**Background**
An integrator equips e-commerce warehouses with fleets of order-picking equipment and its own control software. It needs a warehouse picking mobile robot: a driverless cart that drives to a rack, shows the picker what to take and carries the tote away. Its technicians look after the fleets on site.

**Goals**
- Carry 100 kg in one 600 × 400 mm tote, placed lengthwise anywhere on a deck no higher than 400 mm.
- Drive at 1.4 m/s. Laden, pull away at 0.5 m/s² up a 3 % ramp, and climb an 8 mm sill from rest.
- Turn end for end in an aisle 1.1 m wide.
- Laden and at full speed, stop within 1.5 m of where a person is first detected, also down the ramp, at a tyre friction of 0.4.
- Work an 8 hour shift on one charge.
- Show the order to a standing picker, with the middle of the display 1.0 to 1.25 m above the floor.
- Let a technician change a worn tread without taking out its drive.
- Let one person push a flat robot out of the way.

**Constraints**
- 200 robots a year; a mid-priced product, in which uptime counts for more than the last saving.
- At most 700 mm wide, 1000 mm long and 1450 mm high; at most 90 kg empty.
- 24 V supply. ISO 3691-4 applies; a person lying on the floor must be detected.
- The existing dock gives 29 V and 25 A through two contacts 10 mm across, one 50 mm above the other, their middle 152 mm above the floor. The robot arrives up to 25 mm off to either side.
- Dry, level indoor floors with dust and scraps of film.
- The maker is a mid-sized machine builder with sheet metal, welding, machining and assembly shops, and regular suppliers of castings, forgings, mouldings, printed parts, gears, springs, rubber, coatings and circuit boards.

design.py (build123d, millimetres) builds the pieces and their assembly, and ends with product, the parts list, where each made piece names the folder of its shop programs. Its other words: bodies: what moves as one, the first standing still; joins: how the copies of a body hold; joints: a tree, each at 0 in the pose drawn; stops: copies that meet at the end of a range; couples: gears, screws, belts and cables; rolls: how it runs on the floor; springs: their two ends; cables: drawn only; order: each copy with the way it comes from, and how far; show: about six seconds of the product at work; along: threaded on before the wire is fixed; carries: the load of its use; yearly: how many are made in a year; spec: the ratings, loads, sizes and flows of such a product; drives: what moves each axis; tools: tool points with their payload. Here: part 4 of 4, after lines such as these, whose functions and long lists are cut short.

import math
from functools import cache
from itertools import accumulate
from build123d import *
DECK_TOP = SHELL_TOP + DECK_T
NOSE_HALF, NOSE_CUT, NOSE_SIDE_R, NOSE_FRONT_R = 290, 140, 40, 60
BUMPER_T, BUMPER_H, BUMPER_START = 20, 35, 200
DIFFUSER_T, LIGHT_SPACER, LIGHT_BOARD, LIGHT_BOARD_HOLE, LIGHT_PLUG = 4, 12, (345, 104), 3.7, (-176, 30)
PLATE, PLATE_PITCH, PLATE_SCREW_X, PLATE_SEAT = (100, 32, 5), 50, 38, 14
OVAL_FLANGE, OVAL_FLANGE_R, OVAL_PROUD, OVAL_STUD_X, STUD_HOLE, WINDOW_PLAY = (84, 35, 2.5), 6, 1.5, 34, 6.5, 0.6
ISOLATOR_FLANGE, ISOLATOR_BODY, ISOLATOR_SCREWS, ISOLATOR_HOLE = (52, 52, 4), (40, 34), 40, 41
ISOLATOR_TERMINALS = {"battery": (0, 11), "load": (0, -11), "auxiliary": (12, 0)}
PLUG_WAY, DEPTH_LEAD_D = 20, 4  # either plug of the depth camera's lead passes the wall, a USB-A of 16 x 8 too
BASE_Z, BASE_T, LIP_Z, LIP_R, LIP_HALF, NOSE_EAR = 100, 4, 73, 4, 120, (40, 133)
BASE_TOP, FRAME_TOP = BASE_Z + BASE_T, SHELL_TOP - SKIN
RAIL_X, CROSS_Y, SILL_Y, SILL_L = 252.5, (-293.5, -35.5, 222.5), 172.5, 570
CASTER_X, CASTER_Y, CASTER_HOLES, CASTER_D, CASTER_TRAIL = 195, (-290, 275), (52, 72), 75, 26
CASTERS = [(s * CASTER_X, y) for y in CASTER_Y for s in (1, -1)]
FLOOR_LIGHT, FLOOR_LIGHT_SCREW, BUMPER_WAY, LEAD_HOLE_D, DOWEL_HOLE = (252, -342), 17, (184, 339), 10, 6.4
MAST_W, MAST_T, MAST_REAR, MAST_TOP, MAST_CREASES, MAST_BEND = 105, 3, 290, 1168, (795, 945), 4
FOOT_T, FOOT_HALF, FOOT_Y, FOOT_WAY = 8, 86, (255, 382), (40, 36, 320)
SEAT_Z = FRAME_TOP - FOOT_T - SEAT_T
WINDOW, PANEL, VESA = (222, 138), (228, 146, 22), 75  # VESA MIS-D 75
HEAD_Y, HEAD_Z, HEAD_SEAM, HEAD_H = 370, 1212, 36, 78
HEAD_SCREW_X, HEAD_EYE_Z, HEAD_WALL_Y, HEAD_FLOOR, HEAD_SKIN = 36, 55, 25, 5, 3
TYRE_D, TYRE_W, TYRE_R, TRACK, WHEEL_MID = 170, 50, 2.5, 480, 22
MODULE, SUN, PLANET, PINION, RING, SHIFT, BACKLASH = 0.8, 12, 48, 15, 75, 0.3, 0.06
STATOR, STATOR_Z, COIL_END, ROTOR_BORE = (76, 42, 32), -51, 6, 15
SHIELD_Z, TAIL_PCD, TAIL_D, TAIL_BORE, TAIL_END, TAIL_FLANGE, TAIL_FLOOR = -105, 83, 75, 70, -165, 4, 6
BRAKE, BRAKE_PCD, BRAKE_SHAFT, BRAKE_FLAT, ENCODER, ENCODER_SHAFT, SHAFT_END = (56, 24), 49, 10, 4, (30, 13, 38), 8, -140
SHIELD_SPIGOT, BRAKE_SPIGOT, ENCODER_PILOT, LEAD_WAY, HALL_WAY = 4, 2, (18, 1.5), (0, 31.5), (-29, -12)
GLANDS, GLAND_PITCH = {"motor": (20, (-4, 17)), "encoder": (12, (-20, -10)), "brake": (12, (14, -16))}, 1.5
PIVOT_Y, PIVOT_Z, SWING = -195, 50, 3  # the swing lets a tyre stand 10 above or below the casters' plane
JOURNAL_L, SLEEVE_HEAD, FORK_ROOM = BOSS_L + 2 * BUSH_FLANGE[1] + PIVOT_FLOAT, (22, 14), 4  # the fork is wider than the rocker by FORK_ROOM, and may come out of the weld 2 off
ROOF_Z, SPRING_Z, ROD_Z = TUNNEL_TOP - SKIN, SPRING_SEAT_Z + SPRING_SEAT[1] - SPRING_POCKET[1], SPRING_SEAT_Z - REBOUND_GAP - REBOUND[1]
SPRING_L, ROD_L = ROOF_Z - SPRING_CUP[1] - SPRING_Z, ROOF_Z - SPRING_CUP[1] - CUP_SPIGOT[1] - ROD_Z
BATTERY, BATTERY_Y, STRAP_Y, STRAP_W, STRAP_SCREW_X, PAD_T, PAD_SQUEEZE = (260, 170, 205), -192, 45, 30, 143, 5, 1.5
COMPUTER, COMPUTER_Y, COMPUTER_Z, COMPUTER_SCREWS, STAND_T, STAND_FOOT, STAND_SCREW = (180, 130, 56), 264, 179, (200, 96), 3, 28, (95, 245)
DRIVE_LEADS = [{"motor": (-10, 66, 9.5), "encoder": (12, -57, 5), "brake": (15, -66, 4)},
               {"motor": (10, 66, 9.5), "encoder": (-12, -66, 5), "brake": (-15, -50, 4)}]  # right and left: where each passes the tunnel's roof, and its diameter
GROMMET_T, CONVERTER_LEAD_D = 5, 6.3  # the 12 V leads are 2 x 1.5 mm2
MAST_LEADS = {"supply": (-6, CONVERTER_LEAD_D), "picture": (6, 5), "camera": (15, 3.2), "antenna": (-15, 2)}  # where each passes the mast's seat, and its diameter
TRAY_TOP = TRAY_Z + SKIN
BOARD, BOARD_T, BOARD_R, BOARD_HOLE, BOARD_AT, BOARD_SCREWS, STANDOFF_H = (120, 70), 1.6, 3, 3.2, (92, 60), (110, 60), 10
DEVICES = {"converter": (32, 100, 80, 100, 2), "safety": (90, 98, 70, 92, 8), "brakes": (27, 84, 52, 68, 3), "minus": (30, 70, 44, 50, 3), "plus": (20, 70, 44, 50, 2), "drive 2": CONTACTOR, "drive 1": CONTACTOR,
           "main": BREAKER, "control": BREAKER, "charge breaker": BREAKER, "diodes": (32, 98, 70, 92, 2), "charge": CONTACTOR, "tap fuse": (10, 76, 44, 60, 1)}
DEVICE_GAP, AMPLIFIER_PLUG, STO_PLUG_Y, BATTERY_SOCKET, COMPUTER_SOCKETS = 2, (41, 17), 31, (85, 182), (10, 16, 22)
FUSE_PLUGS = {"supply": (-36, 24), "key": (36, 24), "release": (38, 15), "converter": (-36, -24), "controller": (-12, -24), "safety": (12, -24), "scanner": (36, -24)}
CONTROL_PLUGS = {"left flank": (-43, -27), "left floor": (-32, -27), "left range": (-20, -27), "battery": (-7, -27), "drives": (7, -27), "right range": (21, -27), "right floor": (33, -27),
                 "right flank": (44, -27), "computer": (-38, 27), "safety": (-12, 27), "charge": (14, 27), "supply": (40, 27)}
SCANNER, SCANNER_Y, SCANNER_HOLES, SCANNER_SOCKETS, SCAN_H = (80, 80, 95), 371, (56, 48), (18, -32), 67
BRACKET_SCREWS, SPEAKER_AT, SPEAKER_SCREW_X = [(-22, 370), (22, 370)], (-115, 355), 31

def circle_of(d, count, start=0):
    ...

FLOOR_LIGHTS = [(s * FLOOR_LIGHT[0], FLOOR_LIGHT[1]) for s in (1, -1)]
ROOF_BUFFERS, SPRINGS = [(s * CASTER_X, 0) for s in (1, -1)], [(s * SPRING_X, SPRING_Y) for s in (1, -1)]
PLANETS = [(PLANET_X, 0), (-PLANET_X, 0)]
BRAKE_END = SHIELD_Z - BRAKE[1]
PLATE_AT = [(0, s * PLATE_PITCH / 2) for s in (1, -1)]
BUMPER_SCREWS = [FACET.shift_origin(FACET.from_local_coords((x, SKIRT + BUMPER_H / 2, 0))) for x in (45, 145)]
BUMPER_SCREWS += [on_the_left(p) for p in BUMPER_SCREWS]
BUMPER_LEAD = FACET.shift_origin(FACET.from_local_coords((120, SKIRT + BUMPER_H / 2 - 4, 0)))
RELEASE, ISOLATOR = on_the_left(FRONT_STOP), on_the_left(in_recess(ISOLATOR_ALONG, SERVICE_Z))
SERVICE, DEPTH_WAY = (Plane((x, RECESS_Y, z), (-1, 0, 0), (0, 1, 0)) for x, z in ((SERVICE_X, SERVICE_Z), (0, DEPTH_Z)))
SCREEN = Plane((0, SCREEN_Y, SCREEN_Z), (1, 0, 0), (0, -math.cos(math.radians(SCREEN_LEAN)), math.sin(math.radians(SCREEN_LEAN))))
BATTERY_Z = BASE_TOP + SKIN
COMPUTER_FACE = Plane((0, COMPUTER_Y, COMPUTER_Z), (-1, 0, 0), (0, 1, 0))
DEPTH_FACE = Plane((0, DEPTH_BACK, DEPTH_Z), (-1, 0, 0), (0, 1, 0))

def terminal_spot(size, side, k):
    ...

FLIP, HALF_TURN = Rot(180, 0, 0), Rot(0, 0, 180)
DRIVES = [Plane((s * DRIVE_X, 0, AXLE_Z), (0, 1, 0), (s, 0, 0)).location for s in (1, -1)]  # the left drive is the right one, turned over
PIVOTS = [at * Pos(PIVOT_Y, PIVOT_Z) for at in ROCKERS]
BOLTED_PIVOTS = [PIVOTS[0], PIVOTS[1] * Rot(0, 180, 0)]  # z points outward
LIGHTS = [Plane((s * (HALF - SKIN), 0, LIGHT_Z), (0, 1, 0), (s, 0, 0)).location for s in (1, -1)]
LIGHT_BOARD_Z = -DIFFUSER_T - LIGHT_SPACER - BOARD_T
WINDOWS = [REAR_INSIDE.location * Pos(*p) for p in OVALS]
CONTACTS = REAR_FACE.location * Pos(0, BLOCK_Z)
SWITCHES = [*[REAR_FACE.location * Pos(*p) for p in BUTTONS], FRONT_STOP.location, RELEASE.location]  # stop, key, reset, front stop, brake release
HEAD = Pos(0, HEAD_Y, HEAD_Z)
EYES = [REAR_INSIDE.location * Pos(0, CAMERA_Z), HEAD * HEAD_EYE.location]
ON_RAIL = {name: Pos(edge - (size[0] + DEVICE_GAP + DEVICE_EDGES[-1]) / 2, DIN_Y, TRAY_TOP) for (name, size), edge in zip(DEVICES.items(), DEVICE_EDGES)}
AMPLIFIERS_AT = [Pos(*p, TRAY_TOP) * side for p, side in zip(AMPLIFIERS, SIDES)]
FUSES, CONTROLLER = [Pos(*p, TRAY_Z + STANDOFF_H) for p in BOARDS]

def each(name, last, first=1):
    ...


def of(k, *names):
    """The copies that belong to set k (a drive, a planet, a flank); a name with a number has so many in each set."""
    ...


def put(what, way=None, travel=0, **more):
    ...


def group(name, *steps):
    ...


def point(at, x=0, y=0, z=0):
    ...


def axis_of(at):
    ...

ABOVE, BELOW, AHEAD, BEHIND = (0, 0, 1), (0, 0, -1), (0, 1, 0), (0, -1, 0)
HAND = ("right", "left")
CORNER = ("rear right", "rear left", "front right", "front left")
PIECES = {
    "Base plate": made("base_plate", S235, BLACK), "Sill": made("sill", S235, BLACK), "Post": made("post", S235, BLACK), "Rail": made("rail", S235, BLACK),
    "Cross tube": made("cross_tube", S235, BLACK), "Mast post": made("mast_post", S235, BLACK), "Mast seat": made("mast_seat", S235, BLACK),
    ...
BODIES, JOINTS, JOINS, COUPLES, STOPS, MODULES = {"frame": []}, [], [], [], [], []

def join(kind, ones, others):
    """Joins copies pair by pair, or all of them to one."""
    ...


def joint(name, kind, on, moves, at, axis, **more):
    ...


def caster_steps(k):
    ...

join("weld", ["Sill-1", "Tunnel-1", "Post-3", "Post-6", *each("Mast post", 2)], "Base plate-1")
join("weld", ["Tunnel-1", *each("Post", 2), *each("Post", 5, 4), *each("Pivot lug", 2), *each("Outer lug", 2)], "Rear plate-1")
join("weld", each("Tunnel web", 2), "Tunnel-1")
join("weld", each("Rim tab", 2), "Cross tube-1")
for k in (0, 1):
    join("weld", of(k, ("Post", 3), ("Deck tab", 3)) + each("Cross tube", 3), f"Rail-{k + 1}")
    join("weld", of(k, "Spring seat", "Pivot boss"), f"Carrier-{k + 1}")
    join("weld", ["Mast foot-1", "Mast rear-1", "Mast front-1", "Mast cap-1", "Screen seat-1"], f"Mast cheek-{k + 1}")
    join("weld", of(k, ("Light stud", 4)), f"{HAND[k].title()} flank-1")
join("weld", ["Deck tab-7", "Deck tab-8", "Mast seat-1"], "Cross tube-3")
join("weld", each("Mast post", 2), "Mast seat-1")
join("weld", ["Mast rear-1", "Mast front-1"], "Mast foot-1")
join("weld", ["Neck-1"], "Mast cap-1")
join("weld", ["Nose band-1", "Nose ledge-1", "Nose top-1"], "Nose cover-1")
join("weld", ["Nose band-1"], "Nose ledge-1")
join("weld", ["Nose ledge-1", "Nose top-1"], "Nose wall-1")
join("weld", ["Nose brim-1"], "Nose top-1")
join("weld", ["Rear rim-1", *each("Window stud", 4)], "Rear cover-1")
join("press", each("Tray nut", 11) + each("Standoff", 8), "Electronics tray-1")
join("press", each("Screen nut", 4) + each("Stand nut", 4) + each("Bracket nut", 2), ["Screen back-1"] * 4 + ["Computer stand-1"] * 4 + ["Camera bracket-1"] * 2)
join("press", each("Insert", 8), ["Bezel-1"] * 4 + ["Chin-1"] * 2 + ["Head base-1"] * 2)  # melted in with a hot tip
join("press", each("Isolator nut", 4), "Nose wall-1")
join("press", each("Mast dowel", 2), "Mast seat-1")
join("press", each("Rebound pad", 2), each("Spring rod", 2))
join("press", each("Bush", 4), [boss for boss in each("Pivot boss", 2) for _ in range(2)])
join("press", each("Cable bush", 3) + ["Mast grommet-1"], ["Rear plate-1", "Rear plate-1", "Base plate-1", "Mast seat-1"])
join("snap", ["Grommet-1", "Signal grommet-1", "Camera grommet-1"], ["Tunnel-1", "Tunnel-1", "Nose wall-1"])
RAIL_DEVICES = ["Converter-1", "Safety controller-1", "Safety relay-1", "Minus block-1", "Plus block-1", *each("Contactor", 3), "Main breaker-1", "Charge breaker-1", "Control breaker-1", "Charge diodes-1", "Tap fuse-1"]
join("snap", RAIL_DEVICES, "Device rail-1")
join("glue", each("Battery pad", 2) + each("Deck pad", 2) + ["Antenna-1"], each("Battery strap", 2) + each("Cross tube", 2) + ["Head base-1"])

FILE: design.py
for k, (hand, at) in enumerate(zip(HAND, DRIVES)):
    one = lambda name: f"{name}-{k + 1}"
    out, inward, rolling = axis_of(at), axis_of(at * FLIP), (-1, 0, 0)
    rocker, wheel, planets = f"{hand} rocker", f"{hand} wheel", (2 * k, 2 * k + 1)
    joint(rocker, "hinge", "frame", of(k, "Carrier", "Spring seat", "Pivot boss", ("Bush", 2), ("Flange screw", 6), "Spindle", "Retainer", ("Retainer screw", 4),
                                       ("Hub bearing inner ring", 2), "Spindle spacer", ("Planet bearing outer ring", 4), "Motor housing", "Motor O-ring", ("Motor screw", 4), "Stator", ("Motor bearing outer ring", 2),
                                       "Wave washer", "End shield", "Brake body", ("Brake screw", 3), "Encoder body", ("Encoder screw", 2), "Tail cover", ("Tail screw", 4), "Power gland", ("Signal gland", 2)),
          point(PIVOTS[k]), (1, 0, 0), range=[-SWING, SWING])  # the floor sets it: the spring keeps the tyre down on it
    joint(wheel, "hinge", rocker, of(k, "Hub", ("Hub bearing outer ring", 2), "Hub spacer", "Hub seal", "Hub cap", "Ring gear", ("Ring screw", 6), "Cap O-ring", ("Cap screw", 6), "Rim", "Tyre", ("Rim screw", 6)),
          point(at, z=WHEEL_MID), rolling)
    for n, (x, y) in enumerate(PLANETS):
        p, planet = 2 * k + n, f"{hand} planet {n + 1}"
        joint(planet, "hinge", rocker, of(p, "Planet shaft", ("Planet bearing inner ring", 2), "Planet spacer", "Planet key", "Planet wheel", "Planet washer", "Planet screw"), point(at, x, y), rolling)
        COUPLES.append({"follows": planet, "drive": wheel, "ratio": RING / PINION, "between": [f"Planet shaft-{p + 1}", one("Ring gear")]})
        join("press", of(p, ("Planet bearing inner ring", 2)), f"Planet shaft-{p + 1}")
        join("glue", of(p, "Planet screw"), f"Planet shaft-{p + 1}")  # threadlocker
    joint(f"{hand} rotor", "hinge", rocker, of(k, "Motor shaft", "Rotor", ("Motor bearing inner ring", 2), "Brake disc", "Encoder disc"), point(at, z=STATOR_Z), rolling)
    COUPLES.append({"follows": f"{hand} rotor", "drive": f"{hand} planet 1", "ratio": -PLANET / SUN, "between": [one("Motor shaft"), f"Planet wheel-{2 * k + 1}"]})
    STOPS += [{"joint": rocker, "at": SWING, "between": [one("Carrier"), one("Buffer")]}, {"joint": rocker, "at": -SWING, "between": [one("Spring seat"), one("Rebound pad")]}]
    join("press", of(k, ("Hub bearing outer ring", 2), "Hub seal"), one("Hub"))
    join("press", of(k, ("Motor bearing inner ring", 2)), one("Motor shaft"))
    # retaining compound; it only keeps the encoder's disc on, which a flat drives; on the ring gear's pilot and face it also seals the screws' holes
    join("glue", of(k, "Stator", "Rotor", "Encoder disc", "Ring gear"), of(k, "Motor housing", "Motor shaft", "Motor shaft", "Hub cap"))
    join("overmould", [one("Tyre")], one("Rim"))

    bearing = lambda name, n: [f"{name} bearing inner ring-{n}", f"{name} bearing outer ring-{n}"]
    MODULES.append(group(
        f"{hand} drive module",
        put(one("Spindle")),
        *[step for p in planets for step in (
            group(f"planet {p + 1}", put(of(p, "Planet shaft")), put(bearing("Planet", 2 * p + 2), inward, 65), put(of(p, "Planet spacer"), inward, 55), put(bearing("Planet", 2 * p + 1), inward, 25),
                  put(of(p, "Planet key"), list(Plane(at).x_dir), 10)),
            put(f"@planet {p + 1}", out, 70))],
        put(of(k, ("Planet wheel", 2)), inward, 30), put(of(k, ("Planet washer", 2)), inward, 20), put(of(k, ("Planet screw", 2)), inward, 25),
        group(f"{hand} motor", put(one("Motor housing")), put(one("Motor O-ring"), out, 10), put(one("Stator"), inward, 60),
              group(f"{hand} armature", put(one("Motor shaft")), put(one("Rotor"), inward, 95), put(bearing("Motor", 2 * k + 1), out, 30), put(bearing("Motor", 2 * k + 2), inward, 55)),
              put(f"@{hand} armature", inward, 90), put(one("Wave washer"), inward, 45), put(one("End shield"), inward, 55),
              put(of(k, "Brake body", "Brake disc"), inward, 40), put(of(k, ("Brake screw", 3)), inward, 45),
              put(of(k, "Encoder body", "Encoder disc"), inward, 20), put(of(k, ("Encoder screw", 2)), inward, 25),
              put(one("Tail cover"), inward, 45), put(of(k, ("Tail screw", 4)), inward, 70), put(of(k, ("Signal gland", 2)), inward, 15), put(one("Power gland"), inward, 15)),
        # the setting bar stands in both pinions' notches until the motor is screwed on
        put(f"@{hand} motor", inward, 25), put(of(k, ("Motor screw", 4)), out, 90),
        group(f"{hand} hub", put(one("Hub")), put(bearing("Hub", 2 * k + 1), out, 55), put(one("Hub seal"), inward, 15)),
        put(f"@{hand} hub", out, 65), put(of(k, "Spindle spacer", "Hub spacer"), out, 45), put(bearing("Hub", 2 * k + 2), out, 35), put(one("Retainer"), out, 25), put(of(k, ("Retainer screw", 4)), out, 35),
        group(f"{hand} cap", put(one("Hub cap")), put(one("Ring gear"), inward, 25), put(of(k, ("Ring screw", 6)), out, 15), put(one("Cap O-ring"), inward, 20)),
        put(f"@{hand} cap", out, 25), put(of(k, ("Cap screw", 6)), out, 20),
        group(f"{hand} tyre", put(one("Rim")), put(one("Tyre"), in_place="poured")),  # moulded onto its rim
        put(f"@{hand} tyre", out, 65), put(of(k, ("Rim screw", 6)), out, 70),
        group(f"{hand} rocker",
              group(f"{hand} beam", put(one("Carrier")), put(one("Pivot boss"), (1, 0, 0), 40), put(one("Spring seat"), inward, 15)),
              put(f"@{hand} beam"), put(f"Bush-{2 * k + 1}", (1, 0, 0), 20), put(f"Bush-{2 * k + 2}", (-1, 0, 0), 20)),
        put(f"@{hand} rocker", inward, 180), put(of(k, ("Flange screw", 6)), inward, 25)))

for k, (corner, (x, y)) in enumerate(zip(CORNER, CASTERS)):
    joint(f"{corner} swivel", "hinge", "frame", of(k, "Caster fork"), (x, y, BASE_Z), ABOVE)
    joint(f"{corner} caster", "hinge", f"{corner} swivel", of(k, "Caster wheel"), (x, y + CASTER_TRAIL, CASTER_D / 2), (-1, 0, 0))
for name, moves, body, at, kind, span in (("rear stop", "Stop mushroom-1", "Stop switch-1", SWITCHES[0], "slide", [-4, 0]), ("front stop", "Stop mushroom-2", "Stop switch-2", SWITCHES[3], "slide", [-4, 0]),
                                          ("key", "Key-1", "Key switch-1", SWITCHES[1], "hinge", [0, 60]), ("reset", "Reset button-1", "Reset switch-1", SWITCHES[2], "slide", [-2, 0]),
                                          ("brake release", "Release button-1", "Release switch-1", SWITCHES[4], "slide", [-2, 0]),
                                          ("isolator", "Isolator knob-1", "Isolator-1", ISOLATOR.location, "hinge", [0, 90])):
    joint(name, kind, "frame", [moves], point(at), axis_of(at), range=span, holds_by=[moves, body])  # stops, key and isolator latch; the push buttons' own springs return them

FACING, FROM_BEHIND = list(SCREEN.z_dir), list(-SCREEN.z_dir)
# Every screw of drives, rockers and mast goes in with threadlocker; only the planets' screws are listed as glued
# The retainers' screws, which pull over a gap, are tightened to 1.5 N m; the pivot bolts, which bear on their sleeves, to 30 N m
ORDER = [
    group("frame", put("Base plate-1"), put("Sill-1", BELOW, 40),
          group("tunnel", put("Tunnel-1"), put(each("Tunnel web", 2), BELOW, 85)), put("@tunnel", ABOVE, 20),
          put("Rear plate-1", BELOW, 20), put(each("Pivot lug", 2) + each("Outer lug", 2), BELOW, 20), put(each("Post", 6) + each("Mast post", 2), ABOVE, 20),
          group("top frame", put(each("Cross tube", 3)), put("Rail-1", (1, 0, 0), 20), put("Rail-2", (-1, 0, 0), 20), put(each("Deck tab", 8) + each("Rim tab", 2), ABOVE, 20)),
          put("@top frame", ABOVE, 40), put("Mast seat-1", ABOVE, 30)),
    put("@frame"), put(each("Mast dowel", 2), ABOVE, 20), put(each("Deck pad", 2) + each("Cable bush", 3), ABOVE, 10), put(each("Buffer", 2), BELOW, 90), put(each("Buffer nut", 2), ABOVE, 15),
    *[step for k in range(4) for step in caster_steps(k)], put(each("Floor light", 2), BELOW, 110), put(each("Floor light screw", 4), BELOW, 110),
    put(each("Spring cup", 2), BELOW, 90), put(each("Spring rod", 2), BELOW, 60), put(each("Rod washer", 2), ABOVE, 10), put(each("Rod screw", 2), ABOVE, 50), put(each("Spring", 2), BELOW, 125),
    # a module enters the middle of its fork; once the pivot is bolted, the rebound screw draws the spring up to its preload
    *[step for k, (module, at) in enumerate(zip(MODULES, BOLTED_PIVOTS)) for out, inward in [(axis_of(at), axis_of(at * FLIP))] for step in (
        module, put("@" + module["group"], path=[[v * FORK_ROOM / 2 for v in out], [0, 0, -150]]), put(of(k, "Pivot sleeve"), out, 85), put(of(k, "Pivot bolt"), out, 110),
        put(of(k, "Pivot washer"), inward, 25), put(of(k, "Pivot nut"), inward, 25))],
    put(each("Rebound pad", 2), BELOW, 15), put(each("Rebound washer", 2), BELOW, 15), put(each("Rebound screw", 2), BELOW, 25),
    put(["Grommet-1", "Signal grommet-1"], ABOVE, 10), put("Speaker-1", ABOVE, 40), put(each("Speaker screw", 2), ABOVE, 30),
    put("Laser scanner-1", AHEAD, 90), put(each("Scanner screw", 4), BELOW, 20), put(each("Pillar", 2) + each("Tray spacer", 2), ABOVE, 15),
    group("tray", put("Electronics tray-1"), put(each("Tray nut", 11), BELOW, 10), put(each("Standoff", 8), BELOW, 15),
          put([*each("Servo amplifier", 2), "Fuse board-1", "Controller board-1", "Device rail-1"], ABOVE, 25),
          put(each("Amplifier screw", 8) + each("Board screw", 8) + each("Rail screw", 3), ABOVE, 15), put(RAIL_DEVICES, ABOVE, 20)),
    put("@tray", path=[[0, 0, 3], [0, -640, 0]]), put(each("Tray screw", 4), ABOVE, 155),
    put("Battery tray-1", ABOVE, 250), put("Battery-1", ABOVE, 250),
    *[step for k in (1, 2) for step in (group(f"strap {k}", put(f"Battery strap-{k}"), put(f"Battery pad-{k}", BELOW, 20)), put(f"@strap {k}", ABOVE, 250))], put(each("Strap screw", 4), ABOVE, 20),
    group("mast",
          group("mast weldment", put("Mast foot-1"), put(["Mast rear-1", "Mast front-1"], ABOVE, 10), put("Mast cheek-1", (1, 0, 0), 45), put("Mast cheek-2", (-1, 0, 0), 45),
                put("Screen seat-1", FACING, 20), group("neck", put("Mast cap-1"), put("Neck-1", ABOVE, 15)), put("@neck", ABOVE, 20)),
          put("@mast weldment"),
          group("screen", put("Screen back-1"), put(each("Screen nut", 4), FACING, 10), put("Touch panel-1", FACING, 15), put(each("Panel screw", 4), FROM_BEHIND, 15),
                group("bezel", put("Bezel-1"), put(each("Insert", 4), FROM_BEHIND, 10)), put("@bezel", FACING, 35),
                group("chin", put("Chin-1"), put(each("Insert", 6, 5), FROM_BEHIND, 10)), put("@chin", FACING, 35), put(each("Bezel screw", 6), FROM_BEHIND, 15)),
          put("@screen", FACING, 30), put(each("Screen bolt", 4), FROM_BEHIND, 20),
          group("head base", put("Head base-1"), put(each("Insert", 8, 7), ABOVE, 10), put("Antenna-1", ABOVE, 45)),
          put("@head base", ABOVE, 15), put(each("Neck washer", 3), ABOVE, 80), put(each("Neck screw", 3), ABOVE, 80), put("Camera-2", path=[[0, -4, 0], [0, 0, 40]]), put(each("Camera screw", 4, 3), AHEAD, 25),
          put("Head cap-1", ABOVE, 45), put(each("Head screw", 2), ABOVE, 15)),
    put("@mast", ABOVE, 30), put(each("Mast bolt", 4), ABOVE, 20), put("Mast grommet-1", BELOW, 20),
    group("computer", put("Computer stand-1"), put(each("Stand nut", 4), BEHIND, 10), put("Computer-1", AHEAD, 15), put(each("Computer screw", 4), AHEAD, 65)),
    put("@computer", path=[[0, 0, 10], [420, 0, 0]]), put(each("Stand screw", 2), ABOVE, 240),
    group("nose",
          group("nose weldment", put("Nose cover-1"), put("Nose band-1", ABOVE, 60), put("Nose ledge-1", BEHIND, 240),
                group("nose wall", put("Nose wall-1"), put(each("Isolator nut", 4), axis_of(ISOLATOR.location * FLIP), 10)), put("@nose wall", ABOVE, 105), put("Nose brim-1", ABOVE, 25), put("Nose top-1", ABOVE, 15)),
          put("@nose weldment"), put("Camera grommet-1", AHEAD, 10),  # round the depth camera's lead, whose plug has gone through the bare hole
          group("depth camera", put("Camera bracket-1"), put(each("Bracket nut", 2), ABOVE, 10), put("Depth camera-1", AHEAD, 15), put(each("Depth camera screw", 2), BEHIND, 15)),
          put("@depth camera", AHEAD, 60), put(each("Bracket screw", 2), BELOW, 15),
          put(["Release switch-1", "Release button-1"], axis_of(SWITCHES[4]), 100), put("Panel nut-5", axis_of(SWITCHES[4] * FLIP), 60),
          put("Service socket-1", AHEAD, 90), put("Panel nut-6", BEHIND, 35),
          put(["Isolator-1", "Isolator knob-1"], ISOLATOR.z_dir, 80), put(each("Isolator screw", 4), ISOLATOR.z_dir, 55),
          put(["Stop switch-2", "Stop mushroom-2"], axis_of(SWITCHES[3]), 100), put("Panel nut-4", axis_of(SWITCHES[3] * FLIP), 60), put("Safety edge-1", AHEAD, 230),
          *[put(f"Bumper screw-{k + 1}", list(-plane.z_dir), 15) for k, plane in enumerate(BUMPER_SCREWS)]),
    put("@nose", AHEAD, 240), put(each("Cover screw", 2), AHEAD, 35),
    group("tail",
          group("rear weldment", put("Rear cover-1"), put("Rear rim-1", ABOVE, 15), put(each("Window stud", 4), AHEAD, 15)),
          put("@rear weldment"),
          group("contacts", put("Contact block-1"), put(each("Contact sleeve", 4), BEHIND, 25), put(each("Contact plate", 2), BEHIND, 15), put(each("Contact screw", 4), BEHIND, 35), put(each("Ring terminal", 2) + each("Contact washer", 2), AHEAD, 15),
                put(each("Contact nut", 4), AHEAD, 15)),
          put("@contacts", BEHIND, 20), put(each("Block screw", 4), AHEAD, 15), put(each("Oval window", 2), AHEAD, 15), put(each("Range sensor", 2), AHEAD, 15), put(each("Window nut", 4), AHEAD, 20),
          put("Camera-1", AHEAD, 15), put(each("Camera screw", 2), BEHIND, 15),
          *[put(pair, BEHIND, 60) for pair in (["Stop switch-1", "Stop mushroom-1"], ["Key switch-1", "Key-1"], ["Reset switch-1", "Reset button-1"])], put(each("Panel nut", 3), AHEAD, 60)),
    put("@tail", BEHIND, 130), put(each("Cover screw", 4, 3), BEHIND, 15),
    *[step for k, (hand, at) in enumerate(zip(HAND, LIGHTS)) for inward in [axis_of(at * FLIP)] for step in (
        group(f"{hand} side", put(f"{hand.title()} flank-1"), put(of(k, ("Light stud", 4)), inward, 20), put(of(k, "Diffuser"), inward, 35), put(of(k, ("Light spacer", 4)), inward, 30),
              put(of(k, "Light board"), inward, 15), put(of(k, ("Light nut", 4)), inward, 15)),
        put(f"@{hand} side", axis_of(at), 95), put(of(k + 2, ("Cover screw", 2)), axis_of(at), 15))],
    put("Deck-1", path=[[0, 0, 10], [0, -140, 0], [0, 0, 60]]), put(each("Deck screw", 10) + each("Rear deck screw", 2) + each("Deck washer", 2), ABOVE, 20), put(each("Deck bolt", 2), ABOVE, 30),
]


BEND = 3.6  # a cable's bend radius, in diameters
RED, DARK, GREY, ORANGE, YELLOW, VIOLET, BLUE = (f"{c} plastic" for c in ("#b8281e", "#1b1b1d", "#8b8e93", "#e0741c", "#dcc01e", "#6b3f96", "#2d5fb0"))
AFT, FORE = -1, 1  # the two shoulders of a device on the rail
PLUG_H, AMPLIFIER_PLUG_H = (7, 10), 29  # the height of a board's signal socket and of its power socket


def spot(at, x=0, y=0, z=0):
    return Vector(point(at, x, y, z))


def terminal(name, side, k):
    return [spot(ON_RAIL[name], *terminal_spot(DEVICES[name], side, k), DEVICES[name][2] - 4)]


def plug(board, name, beside=0):
    x, y = (FUSE_PLUGS if board is FUSES else CONTROL_PLUGS)[name]
    return [spot(board, x + beside, y, BOARD_T + PLUG_H[name == "supply" or board is FUSES and name not in ("key", "release")])]


def amplifier_plug(k, name, beside=0):
    x, y = AMPLIFIER_PLUG
    x, y = {"motor": (-x, y), "encoder": (-x, -y), "supply": (x, y), "bus": (x, -y), "stop": (0, STO_PLUG_Y)}[name]
    return [spot(AMPLIFIERS_AT[k], x, y + beside, AMPLIFIER_PLUG_H)]


def socket(k):
    count, pitch, z = COMPUTER_SOCKETS
    return [spot(COMPUTER_FACE.location, pitch * ((count - 1) / 2 - k), COMPUTER[1] / 2 - 3, z)]


def on_battery(x, proud):
    return [Vector(x, BATTERY_Y + BATTERY[1] / 2 + proud, BATTERY_Z + BATTERY_SOCKET[1])]


def down_the_mast(name, *above):
    return [*above, *[Vector(MAST_LEADS[name][0], FOOT_WAY[2], z) for z in (1030, SEAT_Z)]]


def screen_lead(name):
    return down_the_mast(name, *[spot(SCREEN.location, MAST_LEADS[name][0], 0, z) for z in (-PANEL[2] - 4, -58)])


def through_the_neck(name, x, start, z):
    return down_the_mast(name, start, spot(HEAD, x, 0, z), Vector(x, HEAD_Y, MAST_TOP - 25))


def scanner_socket(k):
    return [Vector(k * SCANNER_SOCKETS[0], SCANNER_Y + SCANNER_SOCKETS[1], BASE_TOP + SCANNER[2] - 4)]


def behind_the_recess(at, back, x=0, y=0):
    """Out of the back of a switch or socket, and down."""
    return [spot(at, x, y, -back), spot(at, x, y, -back - 18), spot(at, x, y - 16, -back - 18)]


def isolator_lead(name):
    return [spot(ISOLATOR.location, *ISOLATOR_TERMINALS[name], -ISOLATOR_BODY[1] - back) for back in (-4, 14)]


def rounded_way(d, corners):
    """Points and headings along a cable that runs straight between rounded corners."""
    ways = [(b - a).normalized() for a, b in zip(corners, corners[1:])]
    stations = [(corners[0], ways[0])]
    for corner, a, b in zip(corners[1:], ways, ways[1:]):
        half = math.radians(a.get_angle(b)) / 2
        if half > 0.01:
            reach, sag = BEND * d * math.tan(half), BEND * d * (1 / math.cos(half) - 1)
            stations += [(corner - a * reach, a), (corner + (b - a).normalized() * sag, (a + b).normalized()), (corner + b * reach, b)]
    stations.append((corners[-1], ways[-1]))
    return [s for k, s in enumerate(stations) if k == 0 or (s[0] - stations[k - 1][0]).length > 0.05]


def cable(d, finish, corners, moving="frame", held=None):
    """The first so many stations are held by the moving body, the rest by the frame."""
    stations = rounded_way(d, corners)
    return {"d": d, "finish": finish, "through": [[moving if held is None or k < held else "frame", list(p), list(way)] for k, (p, way) in enumerate(stations)]}


def lead(d, finish, start, steps, end, **holding):
    """Laid square to the frame: the step "z250" goes to that height, a bare "z" to the height of the end."""
    corners = list(start)
    for step in steps.split():
        at, k = list(corners[-1]), "xyz".index(step[0])
        at[k] = float(step[1:] or list(end[-1])[k])
        corners.append(Vector(at))
    return cable(d, finish, [*corners[:-1], *reversed(end)], **holding)


def bridge(d, finish, start, end, z=288, **holding):
    """Straight across at the height z, and down into a terminal."""
    return cable(d, finish, [*start, *[Vector(p.X, p.Y, z) for p in (start[-1], end[0])], *end], **holding)


def drive_lead(k, name, z):
    """From the depth z in the motor's tail out through its gland, along the tunnel in a free bow, and up through the grommet."""
    (x, y, _), start = DRIVE_LEADS[k][name], spot(DRIVES[k], *GLANDS[name][1], z)
    return [start, Vector(x, start.Y, start.Z), Vector(x, y, start.Z), Vector(x, y, TRAY_TOP)]


def winding_leads(k):
    """From the stator's coil ends through the end shield and past the brake, to where the sheaths begin: three phases, and the Hall sensors."""
    def through(d, finish, way, gland, swerve, dx=0, dy=0):
        corners = [(*way, STATOR_Z - STATOR[2] - COIL_END), (*way, swerve), (*gland, SHEATH_Z + 6), (*gland, SHEATH_Z)]
        return cable(d, finish, [spot(DRIVES[k], x + dx, y + dy, z) for x, y, z in corners], f"{HAND[k]} rocker")

    x, y = GLANDS["encoder"][1]
    return [*[through(3, finish, LEAD_WAY, GLANDS["motor"][1], BRAKE_END - 3, *p) for finish, p in zip((YELLOW, BLUE, RED), circle_of(4, 3, 90))],
            through(2.2, GREY, HALL_WAY, (x - 1.4, y), BRAKE_END - 8)]


SHEATH_Z, ENCODER_END = TAIL_END + 8, BRAKE_END - ENCODER[1]
ON_ROCKER = [{"moving": f"{hand} rocker", "held": 2} for hand in HAND]
BATTERY_PLUS, BATTERY_MINUS = (on_battery(BATTERY_SOCKET[0] + x, 14) for x in (8, -8))
BATTERY_BUS = on_battery(-BATTERY_SOCKET[0], 10)
CHARGE_PLUS, CHARGE_MINUS = ([spot(CONTACTS, x, y, z) for x, z in ((PLATE_SCREW_X - 24, -3.5), (-6, -3.5), (-6, -25))] for _, y in PLATE_AT)
SERVICE_PLUS, SERVICE_MINUS = (behind_the_recess(SERVICE.location, 30, x) for x in (4, -4))
REAR_STOP_LEAD, KEY_LEAD, RESET_LEAD = ([spot(at, z=-54)] for at in SWITCHES[:3])
FRONT_STOP_LEAD = behind_the_recess(SWITCHES[3], 54)
RELEASE_IN, RELEASE_OUT = (behind_the_recess(SWITCHES[4], 54, x, -4.5) for x in (4.5, -4.5))
RELEASE_WATCH = [spot(SWITCHES[4], 4.5, 4.5, -back) for back in (54, 84)]
BUMPER_CABLE = [BUMPER_LEAD.origin, Vector(*BUMPER_WAY, BUMPER_LEAD.origin.Z), Vector(*BUMPER_WAY, BASE_TOP)]
FLANK_LEADS = [[spot(at, *LIGHT_PLUG, LIGHT_BOARD_Z + BOARD_T + 2)] for at in LIGHTS]
FLOOR_LEADS = [[Vector(*p, BASE_Z)] for p in FLOOR_LIGHTS]
RANGE_LEADS = [[spot(at, z=-OVAL_FLANGE[2] - 16)] for at in WINDOWS]
DEPTH_LEAD, REAR_EYE_LEAD = [DEPTH_FACE.origin], [spot(EYES[0], z=-12)]
HEAD_EYE_LEAD = through_the_neck("camera", 2.8, spot(HEAD, 2.8, HEAD_WALL_Y - 12, HEAD_EYE_Z), HEAD_EYE_Z)
ANTENNA_LEAD = through_the_neck("antenna", -2.8, spot(HEAD, -12, -24, HEAD_FLOOR + 2), HEAD_FLOOR + 2)

# Battery rail: 24 V, 50 A from the battery and its own fuse through the isolator to the main breaker, 10 mm2; the breaker bears both motors' peak of 90 A for some seconds.
#   The isolator is reached in the nose's recess with the load on, and takes a padlock. Every branch lies behind it; its auxiliary contact, in the charge contactor's coil circuit, shuts the dock out too.
#   A shift takes 8 h x (115 W standing + 70 W rolling laden for half the time) = 1200 Wh, of the 1536 Wh in 60 Ah at 25.6 V.
# Drive rail: 24 V, 50 A from the main breaker through two contactors in series to the plus block; 6 mm2 to each servo amplifier (20 A, 50 A peak).
#   Each amplifier feeds its motor (15 A, 45 A peak) by the orange cable, 3 x 2.5 mm2, and reads encoder and Hall sensors by the grey one.
# Charge rail: 29 V, 25 A from the contact plates through the charge contactor, a blocking diode and the 32 A breaker to the battery, 6 mm2. The plates can't be live from within.
#   The dock's own voltage pulls the contactor in, through a rest contact on the controller board, so a flat or switched-off robot charges. The controller reads the plates and the
#   mirror contact, and opens the rest contact before it drives off. The service socket feeds the second diode: 20 A from a portable charger or pack, 4 mm2.
#   The thin lead that takes the plates' voltage to the controller board starts behind a 1 A fuse, which a link of 6 mm2 joins to the contactor's twin input terminal.
# Low-current rail: 24 V, 10 A from the isolator through the control breaker to the fuse board, whose relay the key closes; fused 7.5 A for the converter, 3 A for the controller,
#   3 A for the safety controller with contactor coils and brakes, 2 A for the scanner; and 2 A from the relay's rest contact for the brake release.
# 12 V rail: 10 A from the converter, for computer and touch panel; it has no fuse, so both leads are 2 x 1.5 mm2 and bear the converter's current limit.
#   The computer's USB feeds the cameras with 5 V; it also drives speaker and antenna.
# 5 V, 1 A and 3.3 V: made on the controller board, for its chips and the range sensors. It switches flank lights and floor lights.
# Bus: RS-232 from the computer to the controller; CAN with 24 V for the amplifiers' logic, from the controller to both amplifiers; CAN to the battery.
# Brakes, black: 24 V, 0.4 A each, through the two contacts of the safety relay and no amplifier. The release button opens them only with the key off: one changeover contact feeds
#   either the button or the safety controller, without which the drives have neither contactors nor torque. A flat robot takes that current from the service socket.
#   The safety controller reads the button's break contact, and the brakes' voltage through the safety relay's cable; it doesn't start with the button stuck or the brakes live.
# Speed: each wheel has two channels, the safety encoder and the motor's Hall sensors. Both reach the safety controller, which stops the robot if they differ.
# Stop circuit, yellow: the safety controller reads both stop buttons, safety edge, reset, scanner and both wheels' speeds, and tells the controller board.
#   Button or edge: it drops the amplifiers' safe torque off, both drive contactors and the safety relay, so the brakes close by their springs; only reset restarts.
#   Scanner: it drops the amplifiers' quick stop input and watches the ramp, stops as above if that fails, and restarts by itself 2 s after the field is clear.
#   It switches the scanner's field with the wheels' speeds, from 0.3 m at a rack to 1.4 m at 1.4 m/s, and stops the robot if it reverses faster than 0.3 m/s.
#   Laden, at a tyre friction of 0.4, the springs give 240 N of grip wherever the load lies: 0.73 m of braking, 0.17 m in 0.12 s of response, 0.06 m from the scanner to the bumper
#   and 0.1 m of tolerance make 1.06 m, or 1.26 m down a slope of 3 %. The scanner's ramp of 1.2 m/s2 needs a friction of 0.36, and 1.15 m.
# The depth camera's USB lead goes through the nose's wall with its plugs on, and a split grommet closes the hole.
CABLES = [
    *winding_leads(0), *winding_leads(1),
    *[bridge(DRIVE_LEADS[k]["motor"][2], ORANGE, drive_lead(k, "motor", SHEATH_Z), amplifier_plug(k, "motor"), z, **ON_ROCKER[k]) for k, z in enumerate((267, 287))],
    lead(5, GREY, drive_lead(0, "encoder", ENCODER_END), "z253 y-94 x y z", amplifier_plug(0, "encoder", -6), **ON_ROCKER[0]),
    lead(5, GREY, drive_lead(1, "encoder", ENCODER_END), "z253 y x z", amplifier_plug(1, "encoder", 6), **ON_ROCKER[1]),
    lead(4, DARK, drive_lead(0, "brake", BRAKE_END), "z x-16 z301 x y z", terminal("brakes", AFT, 2), **ON_ROCKER[0]),
    lead(4, DARK, drive_lead(1, "brake", BRAKE_END), "z233 y28 x z269 y z", terminal("brakes", AFT, 1), **ON_ROCKER[1]),
    lead(7, RED, BATTERY_PLUS, "y112 x-84 y208 z236 x z y", isolator_lead("battery")),
    lead(7, RED, isolator_lead("load"), "y216 z216 x-72 z280 y68 x y z", terminal("main", AFT, 0)),
    lead(7, DARK, BATTERY_MINUS, "y56 z220 x z272 y z", terminal("minus", AFT, 2)),
    bridge(7, RED, terminal("main", FORE, 0), terminal("drive 1", AFT, 2)),
    bridge(7, RED, terminal("drive 1", FORE, 0), terminal("drive 2", AFT, 2)),
    bridge(7, RED, terminal("drive 2", FORE, 0), terminal("plus", AFT, 1)),
    lead(5, RED, terminal("plus", FORE, 1), "z313 x y z", amplifier_plug(0, "supply", 6)),
    lead(5, RED, terminal("plus", AFT, 0), "z265 y16 x-104 y x z", amplifier_plug(1, "supply", -6)),
    lead(5, DARK, terminal("minus", AFT, 1), "z273 y x z", amplifier_plug(0, "supply", -6)),
    lead(5, DARK, terminal("minus", AFT, 0), "z265 y24 x y z", amplifier_plug(1, "supply", 6)),
    lead(5, RED, CHARGE_PLUS, "y-284 z277 x y z", terminal("charge", AFT, 1)),
    bridge(5, RED, terminal("charge", AFT, 2), terminal("tap fuse", FORE, 0)),
    lead(5, DARK, CHARGE_MINUS, "y-284 x-140 z301 y136 x z265 y z", terminal("minus", FORE, 1)),
    bridge(5, RED, terminal("charge", FORE, 0), terminal("diodes", AFT, 1), 305),
    bridge(5, RED, terminal("diodes", FORE, 0), terminal("charge breaker", AFT, 1), 305),
    bridge(5, RED, terminal("charge breaker", FORE, 1), terminal("main", AFT, 1), 295),
    lead(4, RED, SERVICE_PLUS, "z248 y224 x84 z296 y x z", terminal("diodes", AFT, 0)),
    lead(4, DARK, SERVICE_MINUS, "z248 x z280 y z", terminal("minus", FORE, 0)),
    bridge(4, RED, terminal("charge breaker", FORE, 0), terminal("control", AFT, 0)),
    lead(4, RED, terminal("control", FORE, 0), "z281 x y z", plug(FUSES, "supply", -2.54)),
    lead(4, DARK, terminal("minus", FORE, 2), "z276 y148 x y z", plug(FUSES, "supply", 2.54)),
    lead(5, BLUE, plug(FUSES, "converter"), "z257 y76 z321 y x z", terminal("converter", AFT, 0)),
    lead(4, BLUE, plug(FUSES, "controller"), "z257 x y z", plug(CONTROLLER, "supply")),
    lead(4, BLUE, plug(FUSES, "safety"), "z305 y x z", terminal("safety", AFT, 7)),
    lead(4, BLUE, plug(FUSES, "scanner"), "z321 y200 z225 y368 x y z", scanner_socket(0)),
    lead(4, BLUE, KEY_LEAD, "y-336 z264 x176 y x z", plug(FUSES, "key")),
    lead(4, BLUE, RELEASE_IN, "z264 y224 x76 z296 y x z", plug(FUSES, "release")),
    lead(4, BLUE, RELEASE_OUT, "z x-164 z280 x-132 y x z", terminal("brakes", FORE, 0)),
    lead(CONVERTER_LEAD_D, BLUE, terminal("converter", FORE, 0), "z307 x y z", socket(0)),
    lead(CONVERTER_LEAD_D, BLUE, terminal("converter", FORE, 1), "z300 x y z", screen_lead("supply")),
    lead(4, YELLOW, REAR_STOP_LEAD, "y-328 z308 y-100 x y z", terminal("safety", AFT, 5)),
    lead(4, YELLOW, RESET_LEAD, "y-340 z229 y-96 x z301 y z", terminal("safety", AFT, 4)),
    lead(4, YELLOW, FRONT_STOP_LEAD, "z257 y252 x z289 y z", terminal("safety", FORE, 3)),
    lead(3, YELLOW, RELEASE_WATCH, "z328 x z284 y z", terminal("safety", FORE, 0)),
    lead(4, YELLOW, BUMPER_CABLE, "z221 y248 z253 x z289 y z", terminal("safety", FORE, 2)),
    lead(5, YELLOW, scanner_socket(-1), "z253 y260 x z293 y z", terminal("safety", FORE, 1)),
    lead(3, YELLOW, terminal("safety", FORE, 6), "z297 y160 x y z", terminal("drive 2", FORE, 2)),
    lead(3, YELLOW, terminal("safety", FORE, 5), "z297 y152 x z273 y z", terminal("drive 1", FORE, 2)),
    lead(4, YELLOW, terminal("safety", FORE, 7), "z289 y220 x y z", terminal("brakes", FORE, 2)),
    lead(4, YELLOW, terminal("safety", AFT, 6), "z313 x y z", amplifier_plug(0, "stop")),
    lead(4, YELLOW, terminal("safety", AFT, 1), "z293 y x z", amplifier_plug(1, "stop")),
    lead(4, YELLOW, terminal("safety", AFT, 3), "z292 y48 x y z", amplifier_plug(0, "encoder", 6)),
    lead(4, YELLOW, terminal("safety", AFT, 2), "z293 y x z", amplifier_plug(1, "encoder", -6)),
    lead(3, YELLOW, terminal("safety", AFT, 0), "z285 y x z", plug(CONTROLLER, "safety")),
    lead(4, VIOLET, plug(CONTROLLER, "drives"), "z249 y x z", amplifier_plug(1, "bus", 6)),
    lead(4, VIOLET, amplifier_plug(1, "bus", -6), "z249 y40 x44 y x z", amplifier_plug(0, "bus")),
    lead(4, VIOLET, plug(CONTROLLER, "battery"), "z x-56 y-60 x y", BATTERY_BUS),
    lead(2, RED, plug(CONTROLLER, "charge", -3), "z256 x y z", terminal("tap fuse", AFT, 0)),
    lead(3, GREY, plug(CONTROLLER, "charge", 1), "z244 y48 x z268 y z", terminal("charge", AFT, 0)),
    lead(3, GREY, isolator_lead("auxiliary"), "y208 z312 x y z", terminal("charge", FORE, 1)),
    lead(4, GREY, plug(CONTROLLER, "computer"), "z272 x-220 y224 x y z", socket(1)),
    lead(3, GREY, plug(CONTROLLER, "right flank"), "z245 y-100 x140 z y-196 x y", FLANK_LEADS[0]),
    lead(3, GREY, plug(CONTROLLER, "left flank"), "z x-236 y-196 x y", FLANK_LEADS[1]),
    lead(3, GREY, plug(CONTROLLER, "right floor"), "z245 x-32 y-92 x148 y x z", FLOOR_LEADS[0]),
    lead(3, GREY, plug(CONTROLLER, "left floor"), "z241 y8 x-228 y x z", FLOOR_LEADS[1]),
    lead(3, GREY, plug(CONTROLLER, "right range"), "z253 x-28 z205 y-100 x y-360 z y", RANGE_LEADS[0]),
    lead(3, GREY, plug(CONTROLLER, "left range"), "z265 x y-104 z y", RANGE_LEADS[1]),
    lead(5, DARK, socket(5), "z264 y248 x44 y x z", screen_lead("picture")),
    lead(3.2, DARK, socket(6), "z260 y260 z284 x48 y x z", HEAD_EYE_LEAD),
    lead(2, DARK, socket(4), "z264 x-32 y x z", ANTENNA_LEAD),
    lead(4, DARK, socket(7), "z264 x-12 y z224 x z", scanner_socket(1)),
    lead(DEPTH_LEAD_D, DARK, socket(8), "z296 x z y", DEPTH_LEAD),
    lead(3.2, DARK, socket(9), "z y188 x148 y-284 x y", REAR_EYE_LEAD),
    lead(2.5, DARK, socket(3), "z256 y320 x z148 y z", [Vector(*SPEAKER_AT, BASE_TOP + 24)]),
]

product = {
    "name": "Warehouse picking mobile robot",
    "yearly": 200,
    "pieces": PIECES, "bodies": BODIES, "joins": JOINS, "joints": JOINTS, "stops": STOPS, "couples": COUPLES, "cables": CABLES, "order": ORDER,
    "springs": [{"copy": f"Spring-{k + 1}", "from": ["frame", [x, y, SPRING_Z + SPRING_L]], "to": [f"{HAND[k]} rocker", [x, y, SPRING_Z]]} for k, (x, y) in enumerate(SPRINGS)],
    "drives": [{"joint": f"{hand} wheel", "by": of(k, "Stator", "Rotor"), "rated": 17, "peak": 51, "speed": 945, "brake": True} for k, hand in enumerate(HAND)],  # 0.9 N m x 20 x 0.95; 1.4 m/s
    "rolls": {"along": list(AHEAD), "wheels": [[f"{hand} wheel", f"Tyre-{k + 1}"] for k, hand in enumerate(HAND)] + [[f"{c} caster", f"Caster wheel-{k + 1}"] for k, c in enumerate(CORNER)]},
    "tools": [{"on": "Deck-1", "at": [0, CROSS_Y[1], DECK_TOP], "payload_kg": 100}],
    "carries": [{"on": ["Deck-1"], "newtons": 1000}],
    "show": [{"move": {"key": 60}, "seconds": 0.4}, {"light": True, "seconds": 0.3}, {"move": {"roll": -500}, "seconds": 1.8},
             {"move": {f"{corner} swivel": 180 for corner in CORNER}, "seconds": 0.5}, {"move": {"roll": 600}, "seconds": 2.6},
             {"move": {"rear stop": -4}, "seconds": 0.3}],
    "spec": {"grams": 70000, "volts": 24, "run_hours": 8, "size": [2 * (NOSE_HALF + BUMPER_T), None, HEAD_Z + HEAD_H]},
}
